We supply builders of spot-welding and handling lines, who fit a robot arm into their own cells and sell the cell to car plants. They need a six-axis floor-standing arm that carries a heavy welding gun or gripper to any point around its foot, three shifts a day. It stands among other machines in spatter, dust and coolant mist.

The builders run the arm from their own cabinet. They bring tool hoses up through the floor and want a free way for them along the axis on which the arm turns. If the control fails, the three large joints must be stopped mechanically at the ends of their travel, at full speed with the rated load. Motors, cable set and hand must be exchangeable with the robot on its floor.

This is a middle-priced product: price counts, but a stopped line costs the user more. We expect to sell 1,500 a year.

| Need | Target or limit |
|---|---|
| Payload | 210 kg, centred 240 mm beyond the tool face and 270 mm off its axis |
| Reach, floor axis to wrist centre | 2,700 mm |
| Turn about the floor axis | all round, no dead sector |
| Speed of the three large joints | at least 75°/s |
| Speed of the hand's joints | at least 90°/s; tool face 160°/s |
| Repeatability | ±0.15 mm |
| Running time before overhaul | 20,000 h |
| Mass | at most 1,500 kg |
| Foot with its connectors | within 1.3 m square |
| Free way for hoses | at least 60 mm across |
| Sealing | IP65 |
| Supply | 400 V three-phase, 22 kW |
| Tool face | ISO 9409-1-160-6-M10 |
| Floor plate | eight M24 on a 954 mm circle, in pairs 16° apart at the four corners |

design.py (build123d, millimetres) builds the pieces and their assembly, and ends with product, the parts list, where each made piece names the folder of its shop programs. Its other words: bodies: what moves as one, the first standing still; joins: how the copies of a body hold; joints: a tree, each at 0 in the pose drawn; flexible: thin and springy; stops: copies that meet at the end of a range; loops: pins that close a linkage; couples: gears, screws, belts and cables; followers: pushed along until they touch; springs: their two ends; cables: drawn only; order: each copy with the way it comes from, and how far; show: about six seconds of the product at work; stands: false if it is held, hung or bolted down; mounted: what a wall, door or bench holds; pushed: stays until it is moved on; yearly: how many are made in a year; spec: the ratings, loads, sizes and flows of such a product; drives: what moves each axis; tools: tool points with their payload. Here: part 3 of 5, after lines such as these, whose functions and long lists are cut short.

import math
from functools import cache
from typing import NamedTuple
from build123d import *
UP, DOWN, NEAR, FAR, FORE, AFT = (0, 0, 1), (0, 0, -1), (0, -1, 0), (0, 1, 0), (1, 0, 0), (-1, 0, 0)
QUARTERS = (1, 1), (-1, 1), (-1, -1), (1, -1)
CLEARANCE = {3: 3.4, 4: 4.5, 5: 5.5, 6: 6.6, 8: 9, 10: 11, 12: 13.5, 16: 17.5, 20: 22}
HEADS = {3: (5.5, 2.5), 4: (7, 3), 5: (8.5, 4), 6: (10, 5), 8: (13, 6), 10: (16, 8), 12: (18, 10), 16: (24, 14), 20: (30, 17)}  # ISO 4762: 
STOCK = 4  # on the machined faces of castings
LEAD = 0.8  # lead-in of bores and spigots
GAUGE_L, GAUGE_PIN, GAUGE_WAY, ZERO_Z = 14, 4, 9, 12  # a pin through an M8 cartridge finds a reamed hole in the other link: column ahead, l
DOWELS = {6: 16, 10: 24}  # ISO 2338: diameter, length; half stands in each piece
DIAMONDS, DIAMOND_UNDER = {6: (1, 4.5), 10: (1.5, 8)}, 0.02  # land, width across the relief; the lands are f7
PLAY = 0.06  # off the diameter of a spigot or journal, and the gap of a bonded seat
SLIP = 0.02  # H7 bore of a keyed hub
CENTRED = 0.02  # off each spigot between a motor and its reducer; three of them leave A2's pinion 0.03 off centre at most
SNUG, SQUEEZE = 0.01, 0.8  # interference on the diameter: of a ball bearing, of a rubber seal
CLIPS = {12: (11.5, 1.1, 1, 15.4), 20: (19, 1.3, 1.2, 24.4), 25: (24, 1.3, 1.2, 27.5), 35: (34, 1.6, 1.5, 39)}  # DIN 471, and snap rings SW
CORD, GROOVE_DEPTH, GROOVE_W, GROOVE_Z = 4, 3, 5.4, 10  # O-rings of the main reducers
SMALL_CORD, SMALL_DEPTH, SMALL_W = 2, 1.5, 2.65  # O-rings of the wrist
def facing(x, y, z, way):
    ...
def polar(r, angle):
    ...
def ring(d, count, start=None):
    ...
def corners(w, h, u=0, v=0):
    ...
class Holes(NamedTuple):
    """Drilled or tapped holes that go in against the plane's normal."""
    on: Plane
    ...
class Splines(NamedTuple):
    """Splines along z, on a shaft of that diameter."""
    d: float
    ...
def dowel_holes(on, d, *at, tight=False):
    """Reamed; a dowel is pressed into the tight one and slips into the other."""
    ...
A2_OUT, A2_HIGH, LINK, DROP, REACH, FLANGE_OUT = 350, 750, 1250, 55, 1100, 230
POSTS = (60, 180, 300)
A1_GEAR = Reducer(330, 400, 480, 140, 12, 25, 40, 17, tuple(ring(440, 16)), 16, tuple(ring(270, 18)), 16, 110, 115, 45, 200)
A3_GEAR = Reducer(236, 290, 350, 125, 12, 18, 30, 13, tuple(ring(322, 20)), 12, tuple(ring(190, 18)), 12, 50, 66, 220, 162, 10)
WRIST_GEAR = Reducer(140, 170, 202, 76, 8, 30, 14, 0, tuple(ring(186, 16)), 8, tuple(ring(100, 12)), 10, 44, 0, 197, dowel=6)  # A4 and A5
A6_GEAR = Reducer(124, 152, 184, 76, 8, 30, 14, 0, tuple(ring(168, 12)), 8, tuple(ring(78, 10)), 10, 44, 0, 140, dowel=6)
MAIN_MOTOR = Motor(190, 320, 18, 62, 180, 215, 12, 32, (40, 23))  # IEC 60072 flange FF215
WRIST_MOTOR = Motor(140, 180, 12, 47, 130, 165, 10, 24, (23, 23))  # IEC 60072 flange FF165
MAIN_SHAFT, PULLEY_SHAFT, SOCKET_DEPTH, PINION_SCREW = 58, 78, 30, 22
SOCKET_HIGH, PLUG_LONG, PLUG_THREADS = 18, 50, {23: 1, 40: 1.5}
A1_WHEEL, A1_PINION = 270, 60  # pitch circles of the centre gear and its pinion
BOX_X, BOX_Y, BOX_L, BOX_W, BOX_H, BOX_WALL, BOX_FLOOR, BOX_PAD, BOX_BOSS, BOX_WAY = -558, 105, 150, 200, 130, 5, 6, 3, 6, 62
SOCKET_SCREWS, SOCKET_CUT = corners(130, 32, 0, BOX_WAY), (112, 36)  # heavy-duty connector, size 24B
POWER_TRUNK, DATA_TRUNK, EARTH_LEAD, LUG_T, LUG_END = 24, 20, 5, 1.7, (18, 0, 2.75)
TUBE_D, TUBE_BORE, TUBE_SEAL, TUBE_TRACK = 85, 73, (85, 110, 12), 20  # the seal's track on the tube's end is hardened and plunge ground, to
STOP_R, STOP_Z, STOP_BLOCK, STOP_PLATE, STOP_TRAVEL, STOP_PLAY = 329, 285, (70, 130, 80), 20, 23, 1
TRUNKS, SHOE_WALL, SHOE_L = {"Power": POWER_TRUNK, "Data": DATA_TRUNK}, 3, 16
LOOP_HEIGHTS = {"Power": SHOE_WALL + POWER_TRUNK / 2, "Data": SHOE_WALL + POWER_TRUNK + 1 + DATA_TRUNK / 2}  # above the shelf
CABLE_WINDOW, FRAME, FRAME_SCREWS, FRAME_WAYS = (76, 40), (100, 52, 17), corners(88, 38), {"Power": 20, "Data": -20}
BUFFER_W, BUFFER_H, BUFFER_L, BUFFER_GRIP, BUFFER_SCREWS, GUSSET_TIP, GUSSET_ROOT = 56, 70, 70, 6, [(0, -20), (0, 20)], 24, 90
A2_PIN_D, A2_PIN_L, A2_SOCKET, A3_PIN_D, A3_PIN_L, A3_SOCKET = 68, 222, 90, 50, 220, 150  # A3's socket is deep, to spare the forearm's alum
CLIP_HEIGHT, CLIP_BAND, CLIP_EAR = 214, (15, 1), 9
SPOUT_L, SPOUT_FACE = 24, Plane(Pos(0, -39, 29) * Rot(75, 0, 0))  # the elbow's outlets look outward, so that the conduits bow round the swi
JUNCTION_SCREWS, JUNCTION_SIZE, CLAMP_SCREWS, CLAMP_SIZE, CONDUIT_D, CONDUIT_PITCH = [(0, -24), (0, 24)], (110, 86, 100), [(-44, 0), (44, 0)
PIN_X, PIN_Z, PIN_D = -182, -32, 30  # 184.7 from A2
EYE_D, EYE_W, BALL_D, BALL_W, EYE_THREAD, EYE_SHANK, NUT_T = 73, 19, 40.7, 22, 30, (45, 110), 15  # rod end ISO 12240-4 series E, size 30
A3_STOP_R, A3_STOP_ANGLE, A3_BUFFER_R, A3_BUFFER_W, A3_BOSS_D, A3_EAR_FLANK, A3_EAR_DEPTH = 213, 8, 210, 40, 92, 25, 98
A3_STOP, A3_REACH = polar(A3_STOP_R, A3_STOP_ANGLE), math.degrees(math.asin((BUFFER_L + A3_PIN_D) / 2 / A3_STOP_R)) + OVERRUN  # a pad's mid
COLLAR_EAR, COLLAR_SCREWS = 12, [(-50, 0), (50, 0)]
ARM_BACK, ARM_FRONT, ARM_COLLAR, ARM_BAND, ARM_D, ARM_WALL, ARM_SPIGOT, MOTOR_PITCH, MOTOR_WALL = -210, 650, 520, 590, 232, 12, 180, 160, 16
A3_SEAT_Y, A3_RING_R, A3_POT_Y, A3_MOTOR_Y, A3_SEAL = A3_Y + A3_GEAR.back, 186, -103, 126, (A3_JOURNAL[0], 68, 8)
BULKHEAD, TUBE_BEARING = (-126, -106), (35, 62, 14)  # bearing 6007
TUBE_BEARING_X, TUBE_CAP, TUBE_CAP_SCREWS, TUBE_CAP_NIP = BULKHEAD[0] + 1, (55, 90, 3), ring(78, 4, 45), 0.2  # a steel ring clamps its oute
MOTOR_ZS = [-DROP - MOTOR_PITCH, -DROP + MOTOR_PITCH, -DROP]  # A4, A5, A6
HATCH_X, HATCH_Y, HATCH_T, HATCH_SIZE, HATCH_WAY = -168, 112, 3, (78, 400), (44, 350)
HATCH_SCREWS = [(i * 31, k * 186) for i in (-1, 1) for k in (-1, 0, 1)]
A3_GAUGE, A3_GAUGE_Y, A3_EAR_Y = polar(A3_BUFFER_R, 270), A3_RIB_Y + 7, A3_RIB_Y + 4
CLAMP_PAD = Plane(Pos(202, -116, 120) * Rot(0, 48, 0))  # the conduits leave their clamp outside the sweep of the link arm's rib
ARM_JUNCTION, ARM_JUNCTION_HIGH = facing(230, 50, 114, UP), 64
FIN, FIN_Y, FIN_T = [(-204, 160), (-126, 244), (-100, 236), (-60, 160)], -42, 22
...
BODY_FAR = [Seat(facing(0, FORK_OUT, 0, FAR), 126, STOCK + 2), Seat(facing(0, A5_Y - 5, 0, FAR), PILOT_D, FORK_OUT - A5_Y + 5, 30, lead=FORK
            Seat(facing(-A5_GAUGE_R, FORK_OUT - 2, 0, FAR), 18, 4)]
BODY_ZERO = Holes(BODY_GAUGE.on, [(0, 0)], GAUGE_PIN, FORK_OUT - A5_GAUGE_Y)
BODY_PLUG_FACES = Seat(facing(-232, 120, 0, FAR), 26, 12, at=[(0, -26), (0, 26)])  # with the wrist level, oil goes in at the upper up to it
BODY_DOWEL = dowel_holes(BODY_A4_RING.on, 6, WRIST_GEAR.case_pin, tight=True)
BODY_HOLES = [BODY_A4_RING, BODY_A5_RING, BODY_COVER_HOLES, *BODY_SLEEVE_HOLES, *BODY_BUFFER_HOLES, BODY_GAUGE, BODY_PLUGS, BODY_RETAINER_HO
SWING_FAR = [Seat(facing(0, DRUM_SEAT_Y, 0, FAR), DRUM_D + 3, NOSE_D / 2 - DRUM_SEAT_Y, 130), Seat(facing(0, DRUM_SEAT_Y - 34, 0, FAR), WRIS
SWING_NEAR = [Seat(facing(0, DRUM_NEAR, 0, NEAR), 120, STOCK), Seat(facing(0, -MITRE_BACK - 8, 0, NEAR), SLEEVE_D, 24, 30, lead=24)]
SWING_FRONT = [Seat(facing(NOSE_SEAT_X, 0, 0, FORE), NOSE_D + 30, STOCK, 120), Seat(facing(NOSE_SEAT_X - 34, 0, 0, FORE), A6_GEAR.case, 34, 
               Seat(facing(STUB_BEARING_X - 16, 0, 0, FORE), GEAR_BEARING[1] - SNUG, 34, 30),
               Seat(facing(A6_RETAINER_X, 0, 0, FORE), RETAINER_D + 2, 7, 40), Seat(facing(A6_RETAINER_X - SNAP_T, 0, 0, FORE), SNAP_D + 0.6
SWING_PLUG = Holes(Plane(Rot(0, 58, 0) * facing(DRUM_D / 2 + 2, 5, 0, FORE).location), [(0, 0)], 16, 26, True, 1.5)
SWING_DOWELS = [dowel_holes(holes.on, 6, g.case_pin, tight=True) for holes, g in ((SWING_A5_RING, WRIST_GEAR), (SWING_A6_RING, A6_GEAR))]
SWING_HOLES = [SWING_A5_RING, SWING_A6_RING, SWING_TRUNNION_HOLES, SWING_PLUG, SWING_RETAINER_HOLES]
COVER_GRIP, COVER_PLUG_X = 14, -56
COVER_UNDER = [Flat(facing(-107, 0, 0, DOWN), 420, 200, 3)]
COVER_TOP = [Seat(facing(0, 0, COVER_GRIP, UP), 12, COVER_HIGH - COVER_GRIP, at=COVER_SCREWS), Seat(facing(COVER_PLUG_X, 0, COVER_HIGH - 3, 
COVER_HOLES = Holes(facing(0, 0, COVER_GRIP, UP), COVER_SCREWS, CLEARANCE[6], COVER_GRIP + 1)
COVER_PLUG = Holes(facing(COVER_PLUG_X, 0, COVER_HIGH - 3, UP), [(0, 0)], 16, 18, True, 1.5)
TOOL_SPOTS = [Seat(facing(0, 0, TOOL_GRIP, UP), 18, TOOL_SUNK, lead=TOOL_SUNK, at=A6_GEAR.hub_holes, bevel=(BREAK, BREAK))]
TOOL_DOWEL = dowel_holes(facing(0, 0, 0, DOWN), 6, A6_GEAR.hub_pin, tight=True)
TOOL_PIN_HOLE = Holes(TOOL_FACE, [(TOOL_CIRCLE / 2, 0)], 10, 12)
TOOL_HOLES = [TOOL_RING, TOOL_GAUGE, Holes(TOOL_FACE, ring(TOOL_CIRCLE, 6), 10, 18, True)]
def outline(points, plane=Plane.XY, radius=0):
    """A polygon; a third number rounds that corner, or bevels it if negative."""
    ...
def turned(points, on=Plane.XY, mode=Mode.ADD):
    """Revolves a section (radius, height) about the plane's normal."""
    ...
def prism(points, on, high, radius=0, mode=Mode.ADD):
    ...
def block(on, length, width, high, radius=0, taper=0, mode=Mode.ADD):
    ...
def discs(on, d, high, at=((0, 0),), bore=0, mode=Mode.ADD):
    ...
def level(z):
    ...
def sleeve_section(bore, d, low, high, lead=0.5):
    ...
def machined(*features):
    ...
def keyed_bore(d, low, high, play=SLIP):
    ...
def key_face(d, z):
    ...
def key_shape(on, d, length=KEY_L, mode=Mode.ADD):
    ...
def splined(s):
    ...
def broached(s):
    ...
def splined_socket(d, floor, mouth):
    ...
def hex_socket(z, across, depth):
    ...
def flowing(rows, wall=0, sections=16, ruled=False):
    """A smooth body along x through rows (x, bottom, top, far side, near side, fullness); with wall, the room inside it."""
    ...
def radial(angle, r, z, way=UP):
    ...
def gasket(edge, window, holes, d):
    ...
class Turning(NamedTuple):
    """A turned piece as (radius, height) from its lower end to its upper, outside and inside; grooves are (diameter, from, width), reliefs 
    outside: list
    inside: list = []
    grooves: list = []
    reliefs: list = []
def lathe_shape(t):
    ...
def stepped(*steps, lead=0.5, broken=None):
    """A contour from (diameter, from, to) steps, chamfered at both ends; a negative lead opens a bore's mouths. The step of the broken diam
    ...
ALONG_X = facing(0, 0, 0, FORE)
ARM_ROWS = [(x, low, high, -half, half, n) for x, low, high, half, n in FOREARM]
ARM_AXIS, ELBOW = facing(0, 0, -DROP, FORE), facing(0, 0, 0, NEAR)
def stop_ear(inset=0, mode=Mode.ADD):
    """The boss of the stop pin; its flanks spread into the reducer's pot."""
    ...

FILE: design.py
@cache
def forearm_skin():
    face = -A3_SEAT_Y + STOCK
    with BuildPart() as skin:
        add(flowing(ARM_ROWS))
        turned([(0, ARM_COLLAR - 10), (ARM_D / 2 - 6, ARM_COLLAR - 10), (ARM_D / 2 + 1.5, ARM_COLLAR), (ARM_D / 2 + 1.5, ARM_BAND), (ARM_D / 2, ARM_BAND + 1.5), (ARM_D / 2, ARM_FRONT + STOCK), (0, ARM_FRONT + STOCK)], ARM_AXIS)
        turned([(0, 30), (120, 30), (A3_RING_R - 20, 70, 60), (A3_RING_R - 20, face - 58, 10), (A3_RING_R + 1, face - 44, 8), (A3_RING_R, face), (0, face)], ELBOW)
        stop_ear()
        discs(ELBOW.offset(-A3_EAR_Y), A3_PIN_D + 14, face + A3_EAR_Y + 1, [A3_STOP], mode=Mode.SUBTRACT)
        turned([(0, -20), (13, -20), (11, 0), (0, 0)], ARM_EARTH.on)
        block(facing(A3_GAUGE[0], A3_GAUGE_Y - 2, A3_GAUGE[1] + 18, FAR), 34, 70, GAUGE_L + 3, 16)
        block(facing(0, 60, 0, FAR), 204, 204, A3_MOTOR_Y + STOCK - 60, 24, 3)
        block(facing(HATCH_X, 50, -DROP, FAR), HATCH_SIZE[0] + 6, HATCH_SIZE[1] + 6, HATCH_Y + STOCK - 50, 12, 2)
        block(CLAMP_PAD.offset(-88), CLAMP_SIZE[0] + 6, 28, 88, 8, 2)
        block(ARM_JUNCTION.offset(-56), 32, 72, 56, 8, 2)
        prism(FIN, facing(0, FIN_Y, 0, NEAR), FIN_T, 10)
    return skin.part


@cache
def forearm_room():
    r, face = A3_GEAR.case / 2, -A3_SEAT_Y
    with BuildPart() as room:
        add(flowing(ARM_ROWS, ARM_WALL))
        block(facing(ARM_BACK + MOTOR_WALL, 0, 0, AFT), 400, 800, 40, mode=Mode.SUBTRACT)
        block(facing(BULKHEAD[0], 0, 0, FORE), 400, 800, BULKHEAD[1] - BULKHEAD[0], mode=Mode.SUBTRACT)
        turned([(0, -A3_POT_Y - 14), (r + 12, -A3_POT_Y - 14), (r + 18, face), (0, face)], ELBOW, Mode.SUBTRACT)
        block(facing(0, A3_MOTOR_Y - 30, 0, FAR), 186, 186, 40, 16, mode=Mode.SUBTRACT)
        stop_ear(2, Mode.SUBTRACT)
        discs(ARM_SOCKET.on.offset(-6), A3_BOSS_D - 8, A3_SOCKET, [A3_STOP], mode=Mode.SUBTRACT)
        discs(ARM_SOCKET.on.offset(-14), A3_PIN_D - 2 * STOCK, A3_SOCKET + 24, [A3_STOP])
        turned([(0, ARM_COLLAR), (ARM_D / 2 - 20, ARM_COLLAR), (ARM_D / 2 - ARM_WALL, ARM_COLLAR + 8), (ARM_D / 2 - ARM_WALL, ARM_FRONT - 60, 20), (ARM_SPIGOT / 2 - STOCK, ARM_FRONT - 30, 10),
                (ARM_SPIGOT / 2 - STOCK, ARM_FRONT + 20), (0, ARM_FRONT + 20)], ARM_AXIS)
        turned([(0, 60), (A3_SEAL[1] / 2 - STOCK - 1, 60), (A3_SEAL[1] / 2 - STOCK - 1, -A3_POT_Y), (r + 4, -A3_POT_Y, 5), (r + 4, face - 22), (r - STOCK, face - 14), (r - STOCK, face + 20), (0, face + 20)], ELBOW)
        discs(facing(0, 60, 0, FAR), MAIN_MOTOR.spigot - 2 * STOCK, A3_MOTOR_Y - 40)
        discs(facing(ARM_BACK - 20, 0, 0, FORE), WRIST_MOTOR.spigot - 2 * STOCK, 45, [(0, z) for z in MOTOR_ZS])
        discs(ARM_AXIS.offset(BULKHEAD[0] - 5), TUBE_BEARING[1] - 2 * STOCK, 30)
        block(facing(HATCH_X, 40, -DROP, FAR), *HATCH_WAY, HATCH_Y - 20, 12)
    return room.part


def make_forearm():
    with BuildPart() as forearm:
        add(forearm_skin())
        add(forearm_room(), mode=Mode.SUBTRACT)
        machined(*ARM_NEAR, ARM_SOCKET, *ARM_FAR, *ARM_REAR, *ARM_NOSE, ARM_VENTS, *ARM_HOLES, *ARM_FILLERS, ARM_DOWEL)
    return forearm.part


def make_tube_bearing_cap():
    bore, d, thick = TUBE_CAP
    with BuildPart() as cap:
        discs(Plane.XY, d, thick, bore=bore)
        discs(Plane.XY, CLEARANCE[5], thick, TUBE_CAP_SCREWS, mode=Mode.SUBTRACT)
    return cap.part


def make_belt_hatch():
    with BuildPart() as hatch:
        block(Plane.XY, *HATCH_SIZE, HATCH_T, 8)
        discs(Plane.XY, CLEARANCE[5], HATCH_T, HATCH_SCREWS, mode=Mode.SUBTRACT)
    return hatch.part


class Shaft(NamedTuple):
    """A length of ground shaft along z, with keyways at those heights, splines so long on its two ends, circlip grooves from those heights, and reamed seats and drilled ways in its ends."""
    d: float
    bore: float
    low: float
    high: float
    keys: tuple
    toothed: tuple
    grooves: tuple = ()
    seats: tuple = ()
    ways: tuple = ()

    @property
    def splines(self):
        rear, front = self.toothed
        return [Splines(self.d, low, high) for low, high in ((self.low, self.low + rear), (self.high - front, self.high)) if high > low]


def end_holes(d, depth, *ends):
    return tuple(Holes(facing(0, 0, z, out), [(0, 0)], d, depth) for z, out in zip(ends, (DOWN, UP)))


NEEDLE_SEAT = 44  # the pinion tube's needle bearing and seal lie in its full wall, beyond the splines
A4_SHAFT = Shaft(*SHAFT_4, (SHAFT_4[2] + 12,), (0, ENGAGED), (TUBE_BEARING_X + TUBE_BEARING[2], SHAFT_4[3] - ENGAGED - SLEEVE_PILOT - CLIPS[35][1]))
A5_SHAFT = Shaft(*SHAFT_5, (SHAFT_5[2] + 14,), (0, ENGAGED), (PULLEY_BEARING_X - CLIPS[25][1], PULLEY_BEARING_X + PULLEY_BEARING[2]),
                 end_holes(NEEDLE_12[1], NEEDLE_DEPTH, *SHAFT_5[2:]), end_holes(NEEDLE_12[1] + 0.5, NEEDLE_DEPTH - NEEDLE_12[2] - 2, *SHAFT_5[2:]))
A6_SHAFT = Shaft(*SHAFT_6, (), (SOCKET_DEPTH + SPLINE_SPARE, ENGAGED))
A5_PINION = Shaft(*INPUT_5, (REACH + APEX_5 - GEAR_KEY,), (ENGAGED_5 + SPLINE_SPARE, 0), (), end_holes(NEEDLE_12[1], NEEDLE_SEAT, INPUT_5[2]))
A6_PINION = Shaft(*INPUT_6, (REACH + APEX_6 - A6_PINION_KEY,), (ENGAGED + SPLINE_SPARE, 0), (REACH + APEX_6 - MITRE_BACK - CLIPS[12][2], INPUT_6[3] - TIP_BEARING[2] - CLIPS[12][2]))
AXLE = Shaft(12, 0, *AXLE_ENDS, (), (ENGAGED_PULLEY + SPLINE_SPARE, AXLE_ENDS[1] - A5_Y + WRIST_GEAR.length + SPLINE_SPARE))


def keyed_shaft(s):
    with BuildPart() as shaft:
        turned(sleeve_section(s.bore, s.d, s.low, s.high, SHAFT_LEAD))
        for z in s.keys:
            key_shape(key_face(s.d, z), s.d, mode=Mode.SUBTRACT)
        for z in s.grooves:
            discs(level(z), s.d + 2, CLIPS[s.d][1], bore=CLIPS[s.d][0], mode=Mode.SUBTRACT)
        if s.seats:
            machined(*s.seats, *s.ways)
        for teeth in s.splines:
            splined(teeth)
    return shaft.part


def make_a4_drive_tube():
    return keyed_shaft(A4_SHAFT)


def make_a5_drive_tube():
    return keyed_shaft(A5_SHAFT)


def make_a6_drive_shaft():
    return keyed_shaft(A6_SHAFT)


def make_a5_pinion_tube():
    return keyed_shaft(A5_PINION)


TIP_HOLE = Holes(level(A6_PINION.high), [(0, 0)], 6, 13, True)


def make_a6_pinion_shaft():
    with BuildPart() as shaft:
        add(keyed_shaft(A6_PINION))
        machined(TIP_HOLE)
    return shaft.part


def make_a5_axle():
    return keyed_shaft(AXLE)


class Coupling(NamedTuple):
    """A splined sleeve, piloted and set-screwed on a long shaft; its mouth takes a short shaft of the wrist."""
    d: float
    shaft: Shaft
    mouth: Splines

    @property
    def rear(self):
        return self.shaft.splines[-1]

    @property
    def low(self):
        return self.rear.low - SLEEVE_PILOT

    @property
    def nested(self):
        """Another sleeve turns inside it, in a relief that also takes the broach's chips."""
        return bool(self.shaft.bore)

    @property
    def splines(self):
        return [self.rear._replace(high=self.mouth.high)] if self.rear.d == self.mouth.d else [self.rear, self.mouth]

    @property
    def turning(self):
        bores = [(s.bore, s.low, self.mouth.low if s == self.rear else s.high) for s in self.splines]
        return Turning(stepped((self.d, self.low, self.mouth.high)), stepped((self.shaft.d + SLIP, self.low, self.rear.low), *bores, lead=-1),
                       reliefs=[(self.shaft.d + 1, self.rear.high, self.mouth.low)] * self.nested)

    @property
    def screw(self):
        return Holes(facing(self.d / 2, 0, self.low + SLEEVE_PILOT / 2, FORE), [(0, 0)], 4, (self.d - self.shaft.d) / 2 + 2, True)


A4_COUPLING = Coupling(44, A4_SHAFT, Splines(INPUT_4[0], INPUT_4[2], INPUT_4[2] + ENGAGED_4))
A5_COUPLING = Coupling(32, A5_SHAFT, Splines(INPUT_5[0], INPUT_5[2], INPUT_5[2] + ENGAGED_5))
A6_COUPLING = Coupling(21, A6_SHAFT, Splines(INPUT_6[0], INPUT_6[2], INPUT_6[2] + ENGAGED))


def coupling(c):
    with BuildPart() as sleeve:
        lathe_shape(c.turning)
        machined(c.screw)
        for teeth in c.splines:
            broached(teeth._replace(low=c.low))
    return sleeve.part


def make_a4_coupling():
    return coupling(A4_COUPLING)


def make_a5_coupling():
    return coupling(A5_COUPLING)


def make_a6_coupling():
    return coupling(A6_COUPLING)


# Wrist

HUB_FLOOR = A4_X - WRIST_BACK
HOUSING_L = HUB_FLOOR + 20
REAR_HOUSING = Turning(stepped((ARM_SPIGOT - PLAY, -6, 0), (ARM_D, 0, HOUSING_FLANGE), (NECK_D, HOUSING_FLANGE, HOUSING_L), lead=LEAD, broken=ARM_D),
                       stepped((A4_SEAL[1], -6, A4_SEAL[2] - 5), (A4_SEAL[1] - 6, A4_SEAL[2] - 5, HUB_FLOOR), (WRIST_GEAR.hub, HUB_FLOOR, HUB_FLOOR + 5), (WRIST_GEAR.case + 4, HUB_FLOOR + 5, HOUSING_L), lead=-LEAD))


def make_wrist_rear_housing():
    with BuildPart() as housing:
        lathe_shape(REAR_HOUSING)
        machined(HOUSING_RING, HOUSING_HUB_RING, HOUSING_GAUGE, *HOUSING_DOWELS)
    return housing.part


def cover_outline(on, inset=0):
    front, back = COVER_R - inset, COVER_BACK_R - inset
    slant = 90 + math.degrees(math.asin((front - back) / -COVER_BACK_X))
    (u, v), (p, q) = polar(front, slant), polar(back, slant)
    with BuildSketch(on) as sketch:
        with BuildLine():
            ThreePointArc((u, -v), (front, 0), (u, v))
            Line((u, v), (COVER_BACK_X + p, q))
            ThreePointArc((COVER_BACK_X + p, q), (COVER_BACK_X - back, 0), (COVER_BACK_X + p, -q))
            Line((COVER_BACK_X + p, -q), (u, -v))
        make_face()
    return sketch.sketch


def nose_scoops(room):
    """The near fork's edges make way for the swing housing's nose."""
    r = NOSE_D / 2 + room - 7
    for side in (-1, 1):
        with BuildSketch(Plane(Rot(0, side * A5_RANGE, 0) * facing(NOSE_X - room, 0, side * 30, FORE).location)) as sketch:
            SlotCenterToCenter(60, 2 * r, 90)
            with Locations((FORK_NEAR - 18, 0)):
                Rectangle(40, 4 * r, mode=Mode.INTERSECT)
        extrude(sketch.sketch, 110, mode=Mode.SUBTRACT)


@cache
def wrist_skin():
    slant = math.radians(180 - A5_RANGE)
    crotch = [(x, (-x * math.sin(slant) - CROTCH_GAP) / math.cos(slant)) for x in (CROTCH_X, -230)]
    with BuildPart() as skin:
        add(flowing(WRIST_BODY))
        turned([(0, BODY_BACK - STOCK), (NECK_D / 2, BODY_BACK - STOCK), (NECK_D / 2, BODY_BACK + 36), (NECK_D / 2 - 10, BODY_BACK + 50), (0, BODY_BACK + 50)], ALONG_X)
        extrude(cover_outline(facing(0, -40, 0, NEAR)), -COVER_Y + STOCK - 40, dir=NEAR)
        turned([(0, 100), (70, 100), (68, FORK_OUT + STOCK + 2, 10), (0, FORK_OUT + STOCK + 2)], facing(0, 0, 0, FAR))
        prism([*crotch, (120, crotch[1][1]), (120, -crotch[1][1]), *[(x, -z) for x, z in crotch[::-1]]], facing(0, FORK_FAR, 0, NEAR), FORK_FAR - FORK_NEAR, 6, Mode.SUBTRACT)
        nose_scoops(10)
        discs(ALONG_X.offset(NECK_FLUTES_X), FLUTE_D, FLUTE_L, ring(NECK_D + 4, len(WRIST_GEAR.case_holes)), mode=Mode.SUBTRACT)
        discs(ALONG_X.offset(CROTCH_X - 1), 33, TIP_X + CAP_L - CROTCH_X + 1)
        turned([(0, A5_Y - STOCK), (58, A5_Y - STOCK), (60, FORK_FAR + 1), (0, FORK_FAR + 1)], facing(0, 0, 0, FAR))
        turned([(0, A5_GAUGE_Y), (7, A5_GAUGE_Y), (9, FORK_FAR + 1), (0, FORK_FAR + 1)], facing(-A5_GAUGE_R, 0, 0, FAR))
    return skin.part


@cache
def wrist_room():
    r, wall = WRIST_GEAR.case / 2, APEX_5 - MITRE_BACK
    with BuildPart() as room:
        turned([(0, BODY_BACK - 20), (r - STOCK, BODY_BACK - 20), (r - STOCK, wall - 18, 10),
                (GEAR_BEARING[1] / 2 - STOCK, wall - 18), (GEAR_BEARING[1] / 2 - STOCK, wall + 5), (0, wall + 5)], ALONG_X)
        loft([outline(corners(w, h, y), facing(x, 0, 0, FORE), radius) for x, y, w, h, radius in ((wall + 1, 14, 172, 156, 56), (-222, 18, 180, 150, 52), (-181, 20, 164, 84, 30), (CROTCH_X - 14, 22, 156, 34, 14))], ruled=True)
        discs(facing(0, -MITRE_BACK - 2, 0, NEAR), SLEEVE_FLANGE - 2, 50, [(APEX_5, 0), (APEX_6, 0)], mode=Mode.SUBTRACT)
        discs(facing(0, -20, 0, NEAR), SLEEVE_D + 2, 20, [(APEX_6, 0)])
        block(facing(WEB_X + 30, sum(WEB_YS) / 2, -80, UP), 60, WEB_YS[1] - WEB_YS[0], 160, 3, mode=Mode.SUBTRACT)
        extrude(cover_outline(facing(0, POCKET_FLOOR_Y - STOCK, 0, NEAR), RIM_W), 60, dir=NEAR)
        nose_scoops(18)
        for x, y in ROLLERS.values():
            turned([(0, y - POCKET_FLOOR_Y), (10, y - POCKET_FLOOR_Y), (9, 3), (0, 3)], facing(x + ROLLER_THROW, y, ROLLER_Z, NEAR), Mode.SUBTRACT)
        discs(facing(0, POCKET_FLOOR_Y - STOCK, 0, NEAR), 84, 60, [(APEX_5, 0)])
        discs(facing(0, -20, 0, NEAR), SLEEVE_D - 2 * STOCK, 80, [(APEX_5, 0), (APEX_6, 0)])
        discs(facing(0, -60, 0, NEAR), SWING_BEARING[1] - 2 * STOCK, 40)
        discs(facing(0, -70, 0, FAR), PILOT_D - 2 * STOCK, 230)
    return room.part


def make_wrist_body():
    with BuildPart() as body:
        add(wrist_skin())
        add(wrist_room(), mode=Mode.SUBTRACT)
        machined(*BODY_REAR, *BODY_FRONT, BODY_NEEDLE_SEAT, *BODY_NEEDLE_WAYS, *BODY_NEAR, BODY_SLEEVES, *BODY_FAR, BODY_PLUG_FACES, BODY_HUB, *BODY_HOLES, BODY_ZERO, BODY_DOWEL)
    return body.part


@cache
def cover_skin():
    with BuildPart() as skin:
        extrude(cover_outline(level(-3)), COVER_HIGH + 3, dir=UP, taper=3)
        fillet(faces().sort_by(Axis.Z)[-1].edges(), 22)
    return skin.part


@cache
def cover_casting():
    with BuildPart() as room:
        extrude(cover_outline(level(-4), RIM_W), COVER_HIGH - COVER_WALL + 4, dir=UP, taper=3)
        fillet(faces().sort_by(Axis.Z)[-1].edges(), 6)
    with BuildPart() as cover:
        add(cover_skin())
        add(room.part, mode=Mode.SUBTRACT)
        turned([(0, COVER_HIGH - 17), (17, COVER_HIGH - 17, 3), (21, COVER_HIGH - 2), (0, COVER_HIGH - 2)], facing(COVER_PLUG_X, 0, 0, UP))
    return cover.part


def make_wrist_cover():
    with BuildPart() as cover:
        add(cover_casting())
        machined(*COVER_UNDER, *COVER_TOP, COVER_HOLES, COVER_PLUG)
    return cover.part


def cover_corners(inset):
    flare = 1 + (COVER_R - COVER_BACK_R) / -COVER_BACK_X
    front, back = COVER_R - inset, COVER_BACK_R - inset
    return [(front, j * front * flare, front - 1) if i > 0 else (COVER_BACK_X - back, j * back / flare, back - 1) for i, j in QUARTERS]


COVER_GASKET = (cover_corners(0.5), cover_corners(RIM_W), COVER_SCREWS, CLEARANCE[6])


def make_cover_gasket():
    return gasket(*COVER_GASKET)

@cache
def swing_skin():
    with BuildPart() as skin:
        turned([(0, DRUM_NEAR - STOCK), (46, DRUM_NEAR - STOCK), (50, DRUM_NEAR + 3), (DRUM_D / 2, DRUM_NEAR + 3, 30), (DRUM_D / 2, DRUM_SEAT_Y + STOCK), (0, DRUM_SEAT_Y + STOCK)], facing(0, 0, 0, FAR))
        turned([(0, 40), (THROAT_D / 2 - 4, 40), (THROAT_D / 2, NOSE_X - 3, 6), (NOSE_D / 2, NOSE_X, 8), (NOSE_D / 2, NOSE_SEAT_X + STOCK), (0, NOSE_SEAT_X + STOCK)], ALONG_X)
        turned([(0, -12), (17, -12), (14, 0), (0, 0)], SWING_PLUG.on)
        discs(ALONG_X.offset(DRUM_D / 2 + 1), FLUTE_D, FLUTE_L, ring(NOSE_D + 4, len(A6_GEAR.case_holes)), mode=Mode.SUBTRACT)
    return skin.part


@cache
def swing_room():
    drum, r = WRIST_GEAR.case / 2 - STOCK, A6_GEAR.case / 2 - STOCK
    with BuildPart() as room:
        turned([(0, DRUM_NEAR - 20), (SLEEVE_D / 2 - STOCK, DRUM_NEAR - 20), (SLEEVE_D / 2 - STOCK, DRUM_NEAR + 20), (drum, DRUM_NEAR + 20, 20), (drum, DRUM_SEAT_Y + 20), (0, DRUM_SEAT_Y + 20)], facing(0, 0, 0, FAR))
        turned([(0, 50), (GEAR_BEARING[1] / 2 - STOCK, 50), (GEAR_BEARING[1] / 2 - STOCK, STUB_BEARING_X + 18), (40, STUB_BEARING_X + 18, 5), (r, NOSE_SEAT_X - 38, 5), (r, NOSE_SEAT_X + 20), (0, NOSE_SEAT_X + 20)], ALONG_X)
    return room.part


def make_swing_housing():
    with BuildPart() as housing:
        add(swing_skin())
        add(swing_room(), mode=Mode.SUBTRACT)
        machined(*SWING_FAR, *SWING_NEAR, *SWING_FRONT, *SWING_HOLES, *SWING_DOWELS)
    return housing.part


def sleeve_turning(seat, *flange):
    """The gear hides the back of the bearing next to it, so that outer ring slips into an H7 seat and is bonded; the pulley's is pressed."""
    width = CROSS_BEARING[2]
    return Turning(stepped((SLEEVE_D - 0.1, MITRE_BACK, flange[0][1]), *flange),
                   stepped((CROSS_BEARING[1] + SLIP, MITRE_BACK, MITRE_BACK + width), (CROSS_BEARING[1] - 4, MITRE_BACK + width, MITRE_BACK + width + 1), (CROSS_SEAL[1], MITRE_BACK + width + 1, CROSS_SEAL_Z),
                           (CROSS_SEAL[1] - 5, CROSS_SEAL_Z, seat[0][1]), *seat, lead=-0.5),
                   [(SLEEVE_RING[0], SLEEVE_RING_Z - SMALL_W / 2, SMALL_W)])


SLEEVE_RING = (53, SMALL_CORD)
CROSS_BEARING_Z, TRUNNION_BEARING_Z, TRUNNION_SNAP_Z = SLEEVE_END - CROSS_BEARING[2], SLEEVE_END - GEAR_BEARING[2], SLEEVE_END - SNAP_IN - SNAP_T
CROSS_SEAT = [(CROSS_BEARING[1] - 4, CROSS_BEARING_Z - 2, CROSS_BEARING_Z), (CROSS_BEARING[1] - SNUG, CROSS_BEARING_Z, SLEEVE_END)]
TRUNNION_SEAT = [(GEAR_BEARING[1] - SNUG, TRUNNION_BEARING_Z - 1, TRUNNION_SNAP_Z), (SNAP_D + 0.6, TRUNNION_SNAP_Z, SLEEVE_END)]  # both belts pull on the quill, so it runs in a 6304 NR, seated on its snap ring
CROSS_SLEEVE = sleeve_turning(CROSS_SEAT, (SLEEVE_FLANGE, -POCKET_FLOOR_Y, SLEEVE_END))
TRUNNION_SLEEVE = sleeve_turning(TRUNNION_SEAT, (SWING_BEARING[0], -DRUM_NEAR, SWING_BEARING_Z + SWING_BEARING[2]), (85, SWING_BEARING_Z + SWING_BEARING[2], SLEEVE_END))
CROSS_SLEEVE_HOLES = Holes(level(SLEEVE_END), SLEEVE_SCREWS, CLEARANCE[5], SLEEVE_END + POCKET_FLOOR_Y + 1)
TRUNNION_SLEEVE_HOLES = Holes(level(SLEEVE_END), TRUNNION_SCREWS, CLEARANCE[5], SLEEVE_END + DRUM_NEAR + 1)


def make_cross_sleeve():
    with BuildPart() as sleeve:
        lathe_shape(CROSS_SLEEVE)
        block(Plane.XY, SLEEVE_FLATS, 2 * SLEEVE_FLANGE, SLEEVE_END + 1, mode=Mode.INTERSECT)
        machined(CROSS_SLEEVE_HOLES)
    return sleeve.part


def make_trunnion_sleeve():
    with BuildPart() as sleeve:
        lathe_shape(TRUNNION_SLEEVE)
        machined(TRUNNION_SLEEVE_HOLES)
    return sleeve.part


CLIP_Z, PULLEY_KEY = SLEEVE_END + CROSS_HUB + PULLEY_W, SLEEVE_END + 14
CLIP_GROOVE = CLIPS[20][:2]
QUILL_BEARING_Z = -AXLE.low - AXLE_HUB - PULLEY_W  # the axle's pulley runs on a ball bearing on the quill's nose
QUILL_END = QUILL_BEARING_Z + CROSS_BEARING[2]


def cross_turning(extra=0, hollow=False):
    head, end = MITRE_TOE - 2.5, QUILL_END if hollow else CLIP_Z + extra + 4
    return Turning(stepped((24, head, MITRE_TOE), (20, MITRE_TOE, CROSS_TRACK[1] - 1), CROSS_TRACK, (20, CROSS_TRACK[2] + 1, end)),
                   [(6.5, head), (6.5, end)] if hollow else [], [(CLIP_GROOVE[0], CLIP_Z + extra, CLIP_GROOVE[1])])


A5_CROSS, A6_CROSS, QUILL = cross_turning(OUTER_BELT), cross_turning(), cross_turning(hollow=True)
QUILL_SEAL_SEAT = Holes(level(QUILL_END), [(0, 0)], RING_12[1], RING_12[2] + 1)
STUB = Turning(stepped((20, SHAFT_NOSE, MITRE_BACK), (26, MITRE_BACK, STUB_BEARING_X), (20, STUB_BEARING_X, STUB_END)), [], [(CLIP_GROOVE[0], STUB_BEARING_X + GEAR_BEARING[2], CLIP_GROOVE[1])])
A5_CROSS_KEYS, A6_CROSS_KEYS, STUB_KEYS = (GEAR_KEY, PULLEY_KEY + OUTER_BELT), (GEAR_KEY, PULLEY_KEY), (GEAR_KEY,)
STUB_SPLINES = Splines(20, A6_X - A6_GEAR.length - SPLINE_SPARE, STUB_END)
SPACER = Turning(stepped((27, 0, OUTER_BELT), lead=0.3), stepped((20.2, 0, OUTER_BELT), lead=-0.3))


def turned_shaft(turning, keys):
    with BuildPart() as shaft:
        lathe_shape(turning)
        for z in keys:
            key_shape(key_face(20, z), 20, mode=Mode.SUBTRACT)
    return shaft.part


def make_a5_cross_shaft():
    return turned_shaft(A5_CROSS, A5_CROSS_KEYS)


def make_a6_cross_shaft():
    return turned_shaft(A6_CROSS, A6_CROSS_KEYS)


def make_quill():
    with BuildPart() as quill:
        add(turned_shaft(QUILL, A6_CROSS_KEYS))
        machined(QUILL_SEAL_SEAT)
    return quill.part


def make_a6_stub_shaft():
    with BuildPart() as shaft:
        add(turned_shaft(STUB, STUB_KEYS))
        splined(STUB_SPLINES)
    return shaft.part


def make_pulley_spacer():
    with BuildPart() as spacer:
        lathe_shape(SPACER)
    return spacer.part


def make_bearing_retainer():
    with BuildPart() as plate:
        discs(Plane.XY, RETAINER_D, RETAINER_T, bore=GEAR_BEARING[1] + 0.8)
        discs(Plane.XY, CLEARANCE[5], RETAINER_T, RETAINER_SCREWS, mode=Mode.SUBTRACT)
    return plate.part


TOOL_LOW, TOOL_HIGH = TOOL_BACK - A6_X, FLANGE_OUT - A6_X
TOOL_FLANGE = Turning(stepped((TOOL_WAIST, TOOL_LOW, TOOL_HIGH - TOOL_RIM - 6), (TOOL_D, TOOL_HIGH - TOOL_RIM, TOOL_HIGH), lead=1),
                      stepped((A6_GEAR.case + 4, TOOL_LOW, -5), (A6_GEAR.hub, -5, 0), (TOOL_BORE, 0, TOOL_HIGH - TOOL_RECESS[1]), (TOOL_RECESS[0], TOOL_HIGH - TOOL_RECESS[1], TOOL_HIGH), lead=-LEAD, broken=TOOL_BORE))


def make_tool_flange():
    with BuildPart() as flange:
        lathe_shape(TOOL_FLANGE)
        machined(*TOOL_SPOTS, *TOOL_HOLES, TOOL_PIN_HOLE, TOOL_DOWEL)
    return flange.part


PLUG_FLANGE = 4
CENTRING_PLUG = Turning(stepped((PILOT_D - PLAY, A5_Y - FORK_OUT - 5, 0), (122, 0, PLUG_FLANGE), lead=LEAD))
PLUG_HOLES = Holes(level(PLUG_FLANGE), WRIST_GEAR.hub_holes, CLEARANCE[10], PLUG_FLANGE + 1)


def make_centring_plug():
    with BuildPart() as plug:
        lathe_shape(CENTRING_PLUG)
        machined(PLUG_HOLES)
    return plug.part


# Bought parts

@cache
def make_screw(d, length):
    head, key = HEADS[d]
    with BuildPart() as screw:
        turned([(0, -length), (d / 2 - 0.5, -length), (d / 2, 0.5 - length), (d / 2, 0), (head / 2, 0), (head / 2, 0.9 * d), (head / 2 - 0.09 * d, d), (0, d)])
        hex_socket(d, key, 0.55 * d)
    return screw.part


def make_button_screw():
    with BuildPart() as screw:
        turned([(0, -12), (2.4, -12), (3, -11.4), (3, 0), (5.25, 0), (5.25, 0.5), (4.5, 1.7), (2.5, 3.3), (0, 3.3)])
        hex_socket(3.3, 4, 2)
    return screw.part


def make_set_screw(d, length):
    with BuildPart() as screw:
        turned(sleeve_section(0, d, -length, 0, d / 8))
        hex_socket(0, d / 2, d / 2)
    return screw.part


def make_plain_ring(bore, d, length):
    with BuildPart() as plain:
        discs(Plane.XY, d, length, bore=bore)
    return plain.part


def make_o_ring(bore, cord):
    with BuildPart() as o_ring:
        Torus((bore + cord) / 2, cord / 2)
    return o_ring.part


def make_shaft_collar():
    with BuildPart() as collar:
        turned(sleeve_section(20 + SLIP, 32, 0, 14, 1))
        discs(facing(0, 0, 7, FORE), 6, 20, mode=Mode.SUBTRACT)
    return collar.part


def make_lock_nut():
    with BuildPart() as nut:
        prism(ring(46 / math.cos(math.pi / 6), 6), Plane.XY, NUT_T)
        turned([(EYE_THREAD / 2, 0), (22, 0), (26, 2.3), (26, NUT_T - 2.3), (22, NUT_T), (EYE_THREAD / 2, NUT_T)], mode=Mode.INTERSECT)
    return nut.part


def make_earth_lug():
    end, _, r = LUG_END
    with BuildPart() as lug:
        discs(Plane.XY, 10, LUG_T)
        prism([(0, -5), (5, -5), (end - 7, -1.5), (end - 7, 1.5), (5, 5), (0, 5)], Plane.XY, LUG_T)
        discs(facing(end - 8, 0, r, FORE), 2 * r - 0.1, 8, bore=3.8)
        discs(Plane.XY, 6.4, LUG_T, mode=Mode.SUBTRACT)
    return lug.part


def make_tension_roller_hub():
    with BuildPart() as hub:
        turned(sleeve_section(0, ROLLER_HUB, 0, PULLEY_W + 2))
        discs(Plane.XY, CLEARANCE[6], ROLLER_GRIP, [(ROLLER_THROW, 0)], mode=Mode.SUBTRACT)
        discs(level(ROLLER_GRIP), 11, PULLEY_W, [(ROLLER_THROW, 0)], mode=Mode.SUBTRACT)
    return hub.part


def make_tension_roller_wheel():
    with BuildPart() as wheel:
        turned(sleeve_section(ROLLER_HUB + 0.1, ROLLER_D - 0.04, 1, PULLEY_W + 1))
    return wheel.part


def make_stop_block():
    width, length, high = STOP_BLOCK
    with BuildPart() as stop:
        block(Plane.XY, width, length, high, 1)
        for side in (-1, 1):  # joints of the end plates
            block(facing(0, side * (length / 2 - STOP_PLATE), high - 1, UP), width, 1, 1, mode=Mode.SUBTRACT)
    return stop.part


def make_buffer_pad(width):
    with BuildPart() as pad:
        block(Plane.XY, width, BUFFER_H, BUFFER_L, 6)
        fillet(faces().sort_by(Axis.Z)[-1].edges(), 4)
        discs(Plane.XY, CLEARANCE[6], BUFFER_GRIP, BUFFER_SCREWS, mode=Mode.SUBTRACT)
        discs(level(BUFFER_GRIP), 11, BUFFER_L, BUFFER_SCREWS, mode=Mode.SUBTRACT)
    return pad.part


def make_dowel(d):
    with BuildPart() as pin:
        turned(sleeve_section(0, d, 0, DOWELS[d], d / 10))
    return pin.part


def make_diamond_dowel(d):
    (land, across), half = DIAMONDS[d], DOWELS[d] / 2
    tip = math.sqrt(d * d - land * land) / 2 * across / (across - land)
    with BuildPart() as pin:
        add(make_dowel(d))
        with BuildSketch(level(half)):
            Circle(d)
            Polygon((across / 2, 0), (0, tip), (-across / 2, 0), (0, -tip), mode=Mode.SUBTRACT)
        extrude(amount=half, mode=Mode.SUBTRACT)
        discs(level(half), 2 * d, half, bore=d - DIAMOND_UNDER, mode=Mode.SUBTRACT)
    return pin.part


def make_entry_frame(*ways):  # its two halves and their slit inserts are drawn as one
    with BuildPart() as frame:
        block(Plane.XY, *FRAME, 4)
        chamfer(faces().sort_by(Axis.Z)[-1].edges(), 1)
        discs(Plane.XY, CLEARANCE[5], FRAME[2], FRAME_SCREWS, mode=Mode.SUBTRACT)
        for kind, u in ways:
            discs(Plane.XY, TRUNKS[kind], FRAME[2], [(u, 0)], mode=Mode.SUBTRACT)
    return frame.part


def make_loop_shoe():  # its two halves are drawn as one
    end, high = facing(0, SHOE_L / 2, 0, NEAR), LOOP_HEIGHTS["Data"] + DATA_TRUNK / 2 + SHOE_WALL
    with BuildPart() as shoe:
        with BuildSketch(end):
            with Locations((0, high / 2)):
                SlotOverall(high, POWER_TRUNK + 2 * SHOE_WALL, 90)
        extrude(amount=SHOE_L)
        fillet(edges().filter_by(Axis.Y, reverse=True), 1.5)
        for kind, z in LOOP_HEIGHTS.items():
            discs(end, TRUNKS[kind] - SQUEEZE, SHOE_L, [(0, z)], mode=Mode.SUBTRACT)
    return shoe.part


def make_trunk_clip(cable_d):
    width, thick = CLIP_BAND
    r = cable_d / 2
    with BuildPart() as clip:
        block(facing((r + CLIP_EAR + 6) / 2, 0, 0, UP), r + CLIP_EAR + 6, width, 2 * thick)
        discs(facing(0, -width / 2, r + thick, FAR), cable_d + 2 * thick - 0.1, width)
        discs(facing(0, -width / 2, r + thick, FAR), cable_d - SQUEEZE, width, mode=Mode.SUBTRACT)
        discs(Plane.XY, CLEARANCE[5], 2 * thick, [(r + CLIP_EAR, 0)], mode=Mode.SUBTRACT)
    return clip.part


def make_conduit_collar():  # its two halves are drawn as one
    end = facing(0, 12, COLLAR_EAR / 2, NEAR)
    with BuildPart() as collar:
        with BuildSketch(end):
            SlotCenterToCenter(CONDUIT_PITCH, CONDUIT_D + 10)
        extrude(amount=24)
        fillet(edges().filter_by(Axis.Y, reverse=True), 3)
        block(Plane.XY, 2 * COLLAR_SCREWS[1][0] + 14, 16, COLLAR_EAR, 6)
        discs(end, CONDUIT_D - SQUEEZE, 24, ring(CONDUIT_PITCH, 2, 0), mode=Mode.SUBTRACT)
        discs(Plane.XY, CLEARANCE[6], COLLAR_EAR, COLLAR_SCREWS, mode=Mode.SUBTRACT)
    return collar.part


def make_needle_cup(bore, d, width):
    with BuildPart() as cup:
        turned(sleeve_section(bore + 0.6, d + SLIP, 0, width, 0.3))
        discs(level(1.5), d - 1, width - 3, mode=Mode.SUBTRACT)
    return cup.part


def make_needle_cage(bore, d, width):  # the rollers are drawn as a ring
    with BuildPart() as cage:
        discs(level(1.6), d - 1 - SLIP, width - 3.2, bore=bore + SLIP)
    return cage.part


def make_oil_plug():  # drawn without its taper
    with BuildPart() as plug:
        turned(sleeve_section(0, 16, -10, 0, 0.9))
        hex_socket(0, 8, 5)
    return plug.part


def make_painted_plug():
    with BuildPart() as plug:
        turned([(0, -12), (7, -12), (8, -11), (8, 0), (10.5, 0), (10.5, 3), (0, 3)])
        hex_socket(3, 8, 7.5)
    return plug.part


def make_key(d):
    with BuildPart() as key:
        key_shape(Plane.XY, d)
    return key.part


def make_circlip(d):
    groove, _, thick, outside = CLIPS[d]
    with BuildPart() as clip:
        discs(Plane.XY, outside, thick, bore=groove)
        block(facing(d / 2 + 1, 0, 0, UP), 6, 2, thick, mode=Mode.SUBTRACT)
    return clip.part


def make_outer_ring(bore, d, width, snap_ring=False):
    with BuildPart() as race:
        turned(sleeve_section(bore + (d - bore) * 0.32 + 0.1, d, 0, width, 0.3))
        for z in (0, width - 0.3):
            discs(level(z), d - (d - bore) * 0.3, 0.3, mode=Mode.SUBTRACT)
        if snap_ring:
            discs(level(width - SNAP_IN), SNAP_D, -SNAP_T, bore=d - 2)
    return race.part


def make_inner_ring(bore, d, width):
    with BuildPart() as race:
        discs(Plane.XY, bore + (d - bore) * 0.32, width, bore=bore - SNUG)  # ISO 492: the bore at its lower limit
    return race.part


def make_bush(bore, d, length, tight=0.06):
    with BuildPart() as bush:
        turned(sleeve_section(bore + PLAY, d + tight, 0, length, 0.3))
    return bush.part


def make_seal(shaft, d, width):
    with BuildPart() as seal:
        r, o = (shaft - SQUEEZE) / 2, (d + SQUEEZE) / 2
        turned([(r + 1.5, 0), (o, 0), (o, width - 0.5), (o - 0.5, width), (o - 1.5, width), (o - 1.5, 1.5), (r + 2.5, 1.5), (r + 2.5, width - 1), (r, width - 1), (r, width - 2)])
    return seal.part


def make_slim_seal(shaft, d, width):
    with BuildPart() as seal:
        r, o = (shaft - SQUEEZE / 2) / 2, (d + SQUEEZE / 2) / 2
        turned([(r + 0.8, 0), (o, 0), (o, width), (o - 0.7, width), (o - 0.7, 1), (r + 1.1, 1), (r + 0.7, width - 0.3), (r, width - 0.3), (r, width - 1)])
    return seal.part


def make_end_cap():
    with BuildPart() as cap:
        turned(sleeve_section(0, TIP_BEARING[1] + SQUEEZE, 0, CAP_L))
        discs(Plane.XY, TIP_BEARING[1] - 3, CAP_L - 1.5, mode=Mode.SUBTRACT)
    return cap.part


def make_buffer(d, high, stud, length):
    with BuildPart() as buffer:
        turned([(0, -length), (stud / 2, -length), (stud / 2, 0), (d / 2, 0), (d / 2, high, 3), (0, high)])
    return buffer.part


def make_rod_eye():
    with BuildPart() as eye:
        turned(sleeve_section(0, EYE_D, -EYE_W / 2, EYE_W / 2, 2))
        turned([(0, 26), (8, 26), (EYE_THREAD / 2, 40), (EYE_THREAD / 2, EYE_SHANK[1]), (0, EYE_SHANK[1])], facing(0, 0, 0, AFT))
        Sphere(BALL_D / 2 + 0.05, mode=Mode.SUBTRACT)
    return eye.part


def make_eye_ball():
    with BuildPart() as ball:
        Sphere(BALL_D / 2)
        discs(level(-BALL_W / 2), 2 * BALL_D, BALL_W, bore=PIN_D, mode=Mode.INTERSECT)
    return ball.part


def race_width(g):
    return round((g.case - g.hub) * (0.28 if g.crank else 0.33))


def make_reducer_case(g):
    r, bore, rib = g.case / 2 - CENTRED / 2, g.hub / 2 + race_width(g), g.hub / 2 + 6
    with BuildPart() as case:
        turned([(bore, -g.proud), (r - 1, -g.proud), (r, -g.proud - 1), (r, -g.front), (g.flange / 2 - 1, -g.front), (g.flange / 2, -g.front - 1), (g.flange / 2, -g.back), (r, -g.back),
                (r, 1 - g.length), (r - 1, -g.length), (bore, -g.length), (bore, -0.68 * g.length), (rib, -0.68 * g.length), (rib, -0.34 * g.length), (bore, -0.34 * g.length)])
        discs(level(-0.68 * g.length), 8, 0.34 * g.length, ring(2 * rib, 40))  # ring pins
        discs(level(-g.back), CLEARANCE[g.case_screw], g.thick, g.case_holes, mode=Mode.SUBTRACT)
        if not g.crank:
            discs(level(-g.length), 2 * bore, 6, bore=g.bore + PLAY)  # rear wall with the input's bearing
            discs(facing(r - 3, 0, -ZERO_Z, FORE), GAUGE_PIN, 4, mode=Mode.SUBTRACT)  # zero mark
            discs(level(-g.back), g.dowel + SLIP, g.thick, [g.case_pin], mode=Mode.SUBTRACT)
            discs(level(-g.back - GROOVE_Z - SMALL_W / 2), g.case + 2, SMALL_W, bore=g.case - 2 * SMALL_DEPTH, mode=Mode.SUBTRACT)
        if g is WRIST_GEAR:
            discs(level(-g.front), GAUGE_PIN, -8, [(-A5_GAUGE_R, 0)], mode=Mode.SUBTRACT)
        if g.face_ring:
            discs(level(-g.back - GROOVE_Z - GROOVE_W / 2), g.case + 2, GROOVE_W, bore=g.case - 2 * GROOVE_DEPTH, mode=Mode.SUBTRACT)
        if g.sunk:
            discs(level(-g.front - g.sunk), HEADS[g.case_screw][0] + 2, g.sunk, g.case_holes, mode=Mode.SUBTRACT)
    return case.part


def post_outline(g, angle, grow=0):
    inner, outer = g.hub * 0.335 - grow, g.hub * 0.445 + grow
    return [polar(inner + 12 * (g.bore > 100), angle + k * (14 + grow / 4)) for k in (-2, -1, 0, 1, 2)] + [polar(outer, angle + k * (15.5 + grow / 4)) for k in (2, 1, 0, -1, -2)]


def make_reducer_carrier(g, through=False):
    with BuildPart() as carrier:
        turned(sleeve_section(g.bore + 0.1, g.hub - PLAY, -0.34 * g.length, 0, 1))
        turned(sleeve_section(g.bore + 0.1, g.hub - PLAY, -0.84 * g.length, -0.68 * g.length, 1))
        for angle in POSTS:
            prism(post_outline(g, angle), level(-0.68 * g.length), 0.34 * g.length)
        if g.crank:
            discs(level(-g.length), g.hub / 10, 0.76 * g.length, ring(2 * g.crank, 3, 0), mode=Mode.SUBTRACT)
            discs(Plane.XY, g.face_ring + CORD + GROOVE_W, -GROOVE_DEPTH, bore=g.face_ring + CORD - GROOVE_W, mode=Mode.SUBTRACT)
        else:
            discs(level(-6), g.hub / 2, 6, mode=Mode.SUBTRACT)
        if g.dowel:
            machined(dowel_holes(Plane.XY, g.dowel, g.hub_pin))
        discs(Plane.XY, CLEARANCE[g.hub_screw] if through else g.hub_screw, -g.length if through else -2 * g.hub_screw, g.hub_holes, mode=Mode.SUBTRACT)
    return carrier.part


def make_lobed_disc(g):  # drawn on the axis, clear of the pins
    with BuildPart() as disc:
        with BuildSketch():
            Circle(g.hub / 2 + 1.5)
            with PolarLocations(g.hub / 2 + 3, 39):
                Circle(min(g.hub / 36, 8), mode=Mode.SUBTRACT)
            Circle(g.bore / 2 + (3 if g.crank else 0.05), mode=Mode.SUBTRACT)
            if g.crank:
                with PolarLocations(g.crank, 3):
                    Circle(g.hub / 20, mode=Mode.SUBTRACT)
        extrude(amount=0.16 * g.length)
        for angle in POSTS:
            prism(post_outline(g, angle, 2), Plane.XY, 0.17 * g.length, mode=Mode.SUBTRACT)
    return disc.part


def make_crank(g, sun):  # its spur wheel is drawn without teeth
    with BuildPart() as crank:
        discs(level(-0.99 * g.length), g.hub / 10, 0.75 * g.length)
        turned(sleeve_section(0, 2 * g.crank - sun - 1, -0.98 * g.length, -0.87 * g.length, 1))
    return crank.part


def make_main_bearing(g):
    with BuildPart() as bearing:
        turned(sleeve_section(g.hub + 0.02, g.hub + 2 * race_width(g), 0, 0.15 * g.length, 1))
    return bearing.part


def make_output_seal(g):
    return make_seal(g.hub, g.hub + 2 * race_width(g), 10 if g.crank else 6)


def make_centre_gear():
    g = A1_GEAR
    with BuildPart() as gear:
        turned([(TUBE_D / 2 + 4, -12), (g.bore / 2, -12), (g.bore / 2, -g.length - 4), (A1_WHEEL / 2 - 0.3, -g.length - 4), (A1_WHEEL / 2 - 0.3, -g.length - 26), (TUBE_D / 2 + 4, -g.length - 26)])
        discs(level(0.1 - 0.68 * g.length), g.bore + 4, 0.34 * g.length - 0.2, bore=g.bore)
    return gear.part


def make_pinion(d, length, neck, journal=None):
    """An input gear on a main motor's shaft, from the motor's flange."""
    with BuildPart() as pinion:
        turned(sleeve_section(0, neck, 8, length - 1, 1))
        turned(sleeve_section(0, d, length - 24, length, 1))
        if journal:
            across, low, high = journal
            turned([(0, low), (across / 2, low, -1), (across / 2, high - 2), (across / 2 - 2, high + 3), (0, high + 3)])
        keyed_bore(MAIN_MOTOR.shaft, 8, MAIN_SHAFT)
        discs(facing(0, 0, PINION_SCREW, FORE), 6, neck, mode=Mode.SUBTRACT)
    return pinion.part


def make_wrist_input(bore):
    with BuildPart() as shaft:
        turned(sleeve_section(0, WRIST_GEAR.bore, -WRIST_GEAR.length, -8))
        splined_socket(bore, -28, -WRIST_GEAR.length)
    return shaft.part


def make_a4_input():
    d, bore, tip, face = INPUT_4
    with BuildPart() as shaft:
        turned(sleeve_section(bore, WRIST_GEAR.bore, -WRIST_GEAR.length, -8))
        turned(sleeve_section(bore, d, -10, face - tip, 1))
        turned(sleeve_section(bore, WRIST_GEAR.bore + 10, 6.05 - WRIST_GEAR.length, -0.84 * WRIST_GEAR.length - 0.05))  # its bearing is drawn as a collar
        discs(level(face - tip), NEEDLE_20[1], -RING_20[2] - 1 - NEEDLE_20[2], mode=Mode.SUBTRACT)
        splined(Splines(d, face - tip - ENGAGED_4 - SPLINE_SPARE, face - tip))
    return shaft.part


def motor_sockets(m):
    """Power and brake, then resolver and winding sensor."""
    return [facing(m.square / 2, 0, z - m.length, FORE) for z in (70, 24)]


def make_motor_housing(m):
    half = m.square / 2
    with BuildPart() as motor:
        with BuildSketch():
            Rectangle(m.square, m.square)
            chamfer(vertices(), 8)
        extrude(amount=-m.flange)
        with BuildSketch(level(-m.flange)):
            Rectangle(m.square, 2 * m.notch)
            Rectangle(2 * m.notch, m.square)
            chamfer(vertices().filter_by(lambda v: max(abs(v.X), abs(v.Y)) > half - 1), 6)
        extrude(amount=m.flange - m.length)
        chamfer(faces().sort_by(Axis.Z)[0].edges(), 4)
        with BuildSketch(level(44 - m.length)):  # joint of the resolver's cap
            Rectangle(m.square + 2, m.square + 2)
            Rectangle(m.square - 4, m.square - 4, mode=Mode.SUBTRACT)
        extrude(amount=2, mode=Mode.SUBTRACT)
        for angle in range(0, 360, 90):  # the cap's sunk screws
            side, heads = radial(angle, half - 2, 34 - m.length, FORE), ring(2 * m.notch - 26, 2, 0)
            discs(side, 9, 2, heads, bore=HEADS[4][0], mode=Mode.SUBTRACT)
            with BuildSketch(side):
                with Locations(*heads):
                    RegularPolygon(HEADS[4][1] / 2, 6, major_radius=False)
            extrude(amount=2, mode=Mode.SUBTRACT)
        turned(sleeve_section(0, m.spigot - CENTRED, -2, 4))
        for socket, d in zip(motor_sockets(m), m.plugs):
            turned([(0, -1), (d / 2 + 2.5, -1), (d / 2 + 2.5, 6), (d / 2, 6), (d / 2, SOCKET_HIGH), (0, SOCKET_HIGH)], socket)
        r = m.shaft / 2 + 0.03
        turned([(0, 5), (r, 5), (r, -26), (half * 0.55, -26), (half * 0.55, 84 - m.length), (r, 84 - m.length), (r, 72 - m.length), (half * 0.65, 72 - m.length), (half * 0.65, 40 - m.length),
                (r, 40 - m.length), (r, 32 - m.length), (30, 32 - m.length), (30, 8 - m.length), (0, 8 - m.length)], mode=Mode.SUBTRACT)
        discs(Plane.XY, CLEARANCE[m.screw], -m.flange, m.holes, mode=Mode.SUBTRACT)
    return motor.part


def make_rotor(m, shaft):
    with BuildPart() as rotor:
        turned(sleeve_section(0, m.shaft, 10 - m.length, shaft or 3))
        discs(level(84.5 - m.length), m.square * 0.55 - 2, m.length - 111)
        if shaft:
            key_shape(key_face(m.shaft, shaft / 2 + 6), m.shaft, shaft - 20)
        else:
            splined_socket(SHAFT_6[0], 3 - SOCKET_DEPTH, 3)
    return rotor.part


def make_brake(m):
    with BuildPart() as brake:
        discs(level(40 - m.length), m.square * 0.65, 32, bore=m.shaft + 1)
        discs(level(60 - m.length), m.square, 4, bore=m.square * 0.55, mode=Mode.SUBTRACT)
    return brake.part


def make_resolver(m):
    with BuildPart() as resolver:
        discs(level(12 - m.length), 60, 20, bore=m.shaft + 1)
    return resolver.part


def make_motor_plug(d):
    r = d / 2
    with BuildPart() as plug:
        turned([(r, 6), (r + 2.5, 6), (r + 2.5, 26), (r + 0.5, 28), (r + 0.5, PLUG_LONG - 6), (r - 2.5, PLUG_LONG), (0, PLUG_LONG), (0, SOCKET_HIGH), (r, SOCKET_HIGH)])
    return plug.part


def make_base_connector():
    with BuildPart() as connector:
        block(Plane.XY, 140, 43, 4, 4)
        block(level(4), 120, 43, 24, 4)
        block(level(-16), SOCKET_CUT[0] - 2, SOCKET_CUT[1] - 2, 16, 2)
        block(level(14), 112, 35, 14, 2, mode=Mode.SUBTRACT)
        discs(Plane.XY, CLEARANCE[4], 4, [(u, v - BOX_WAY) for u, v in SOCKET_SCREWS], mode=Mode.SUBTRACT)
    return connector.part


def make_distributor(high):
    with BuildPart() as box:
        block(Plane.XY, *JUNCTION_SIZE[:2], high, 14)
        fillet(faces().sort_by(Axis.Z)[-1].edges(), 12)
        discs(Plane.XY, CLEARANCE[6], 10, JUNCTION_SCREWS, mode=Mode.SUBTRACT)
        discs(level(10), 12, high, JUNCTION_SCREWS, mode=Mode.SUBTRACT)
    return box.part


def make_conduit_holder(clamp):  # its two halves are drawn as one
    """A twin clamp that grips the conduits, or a twin elbow that they end in."""
    with BuildPart() as holder:
        block(Plane.XY, *CLAMP_SIZE, 10)
        fillet(faces().sort_by(Axis.Z)[-1].edges(), 4)
        discs(Plane.XY, CLEARANCE[6], CLAMP_SIZE[2], CLAMP_SCREWS, mode=Mode.SUBTRACT)
        if clamp:
            discs(facing(0, CLAMP_SIZE[1], CLAMP_SIZE[2] / 2, NEAR), CONDUIT_D - SQUEEZE, 2 * CLAMP_SIZE[1], ring(CONDUIT_PITCH, 2, 0), mode=Mode.SUBTRACT)
        else:
            for u, _ in ring(CONDUIT_PITCH, 2, 0):
                turned(sleeve_section(CONDUIT_D, CONDUIT_D + 5, -SPOUT_L, 0, 1), Plane(SPOUT_FACE.location * Pos(u, 0)))
    return holder.part

def mitre_section(z):
    """The teeth of a mitre gear where a plane at z from the cones' apex cuts them."""
    cone = MITRE_MODULE * MITRE_TEETH / math.sqrt(2)
    pressure = math.radians(20)

    def flank(rise, tooth, side):
        angle = math.acos(min(cone * math.cos(pressure) / (cone + rise), 1))
        half = (math.pi * MITRE_MODULE / 2 - 0.16) / 2 / cone + math.tan(pressure) - pressure - math.tan(angle) + angle
        return polar(z * math.tan(math.pi / 4 + math.atan(rise / cone)), 360 * tooth / MITRE_TEETH + side * math.degrees(half) * math.sqrt(2))
    root, tip = -1.25 * MITRE_MODULE, MITRE_MODULE
    with BuildSketch(level(z)) as sketch:
        with BuildLine():
            for k in range(MITRE_TEETH):
                ThreePointArc(flank(root, k, -1), flank(0, k, -1), flank(tip, k, -1))
                Line(flank(tip, k, -1), flank(tip, k, 1))
                ThreePointArc(flank(tip, k, 1), flank(0, k, 1), flank(root, k, 1))
                Line(flank(root, k, 1), flank(root, k + 1, -1))
        make_face()
    return sketch.sketch


def make_mitre_gear(bore):
    heel = MITRE_MODULE * MITRE_TEETH / 2
    with BuildPart() as gear:
        loft([mitre_section(MITRE_TOE - 3), mitre_section(heel + 3)], ruled=True)
        turned([(0, MITRE_TOE), (MITRE_TOE, MITRE_TOE), (MITRE_TOE + 2, MITRE_TOE - 2), (heel + 3, heel - 3), (heel - 2.5, heel + 2.5), (0, heel + 2.5)], mode=Mode.INTERSECT)
        turned([(0, heel), (GEAR_HUB / 2, heel), (GEAR_HUB / 2, MITRE_BACK - 1), (13, MITRE_BACK - 1), (13, MITRE_BACK), (0, MITRE_BACK)])
        keyed_bore(bore, 0, MITRE_BACK)
        discs(facing(0, 0, GEAR_SCREW, FORE), 4, GEAR_HUB, mode=Mode.SUBTRACT)
    return gear.part
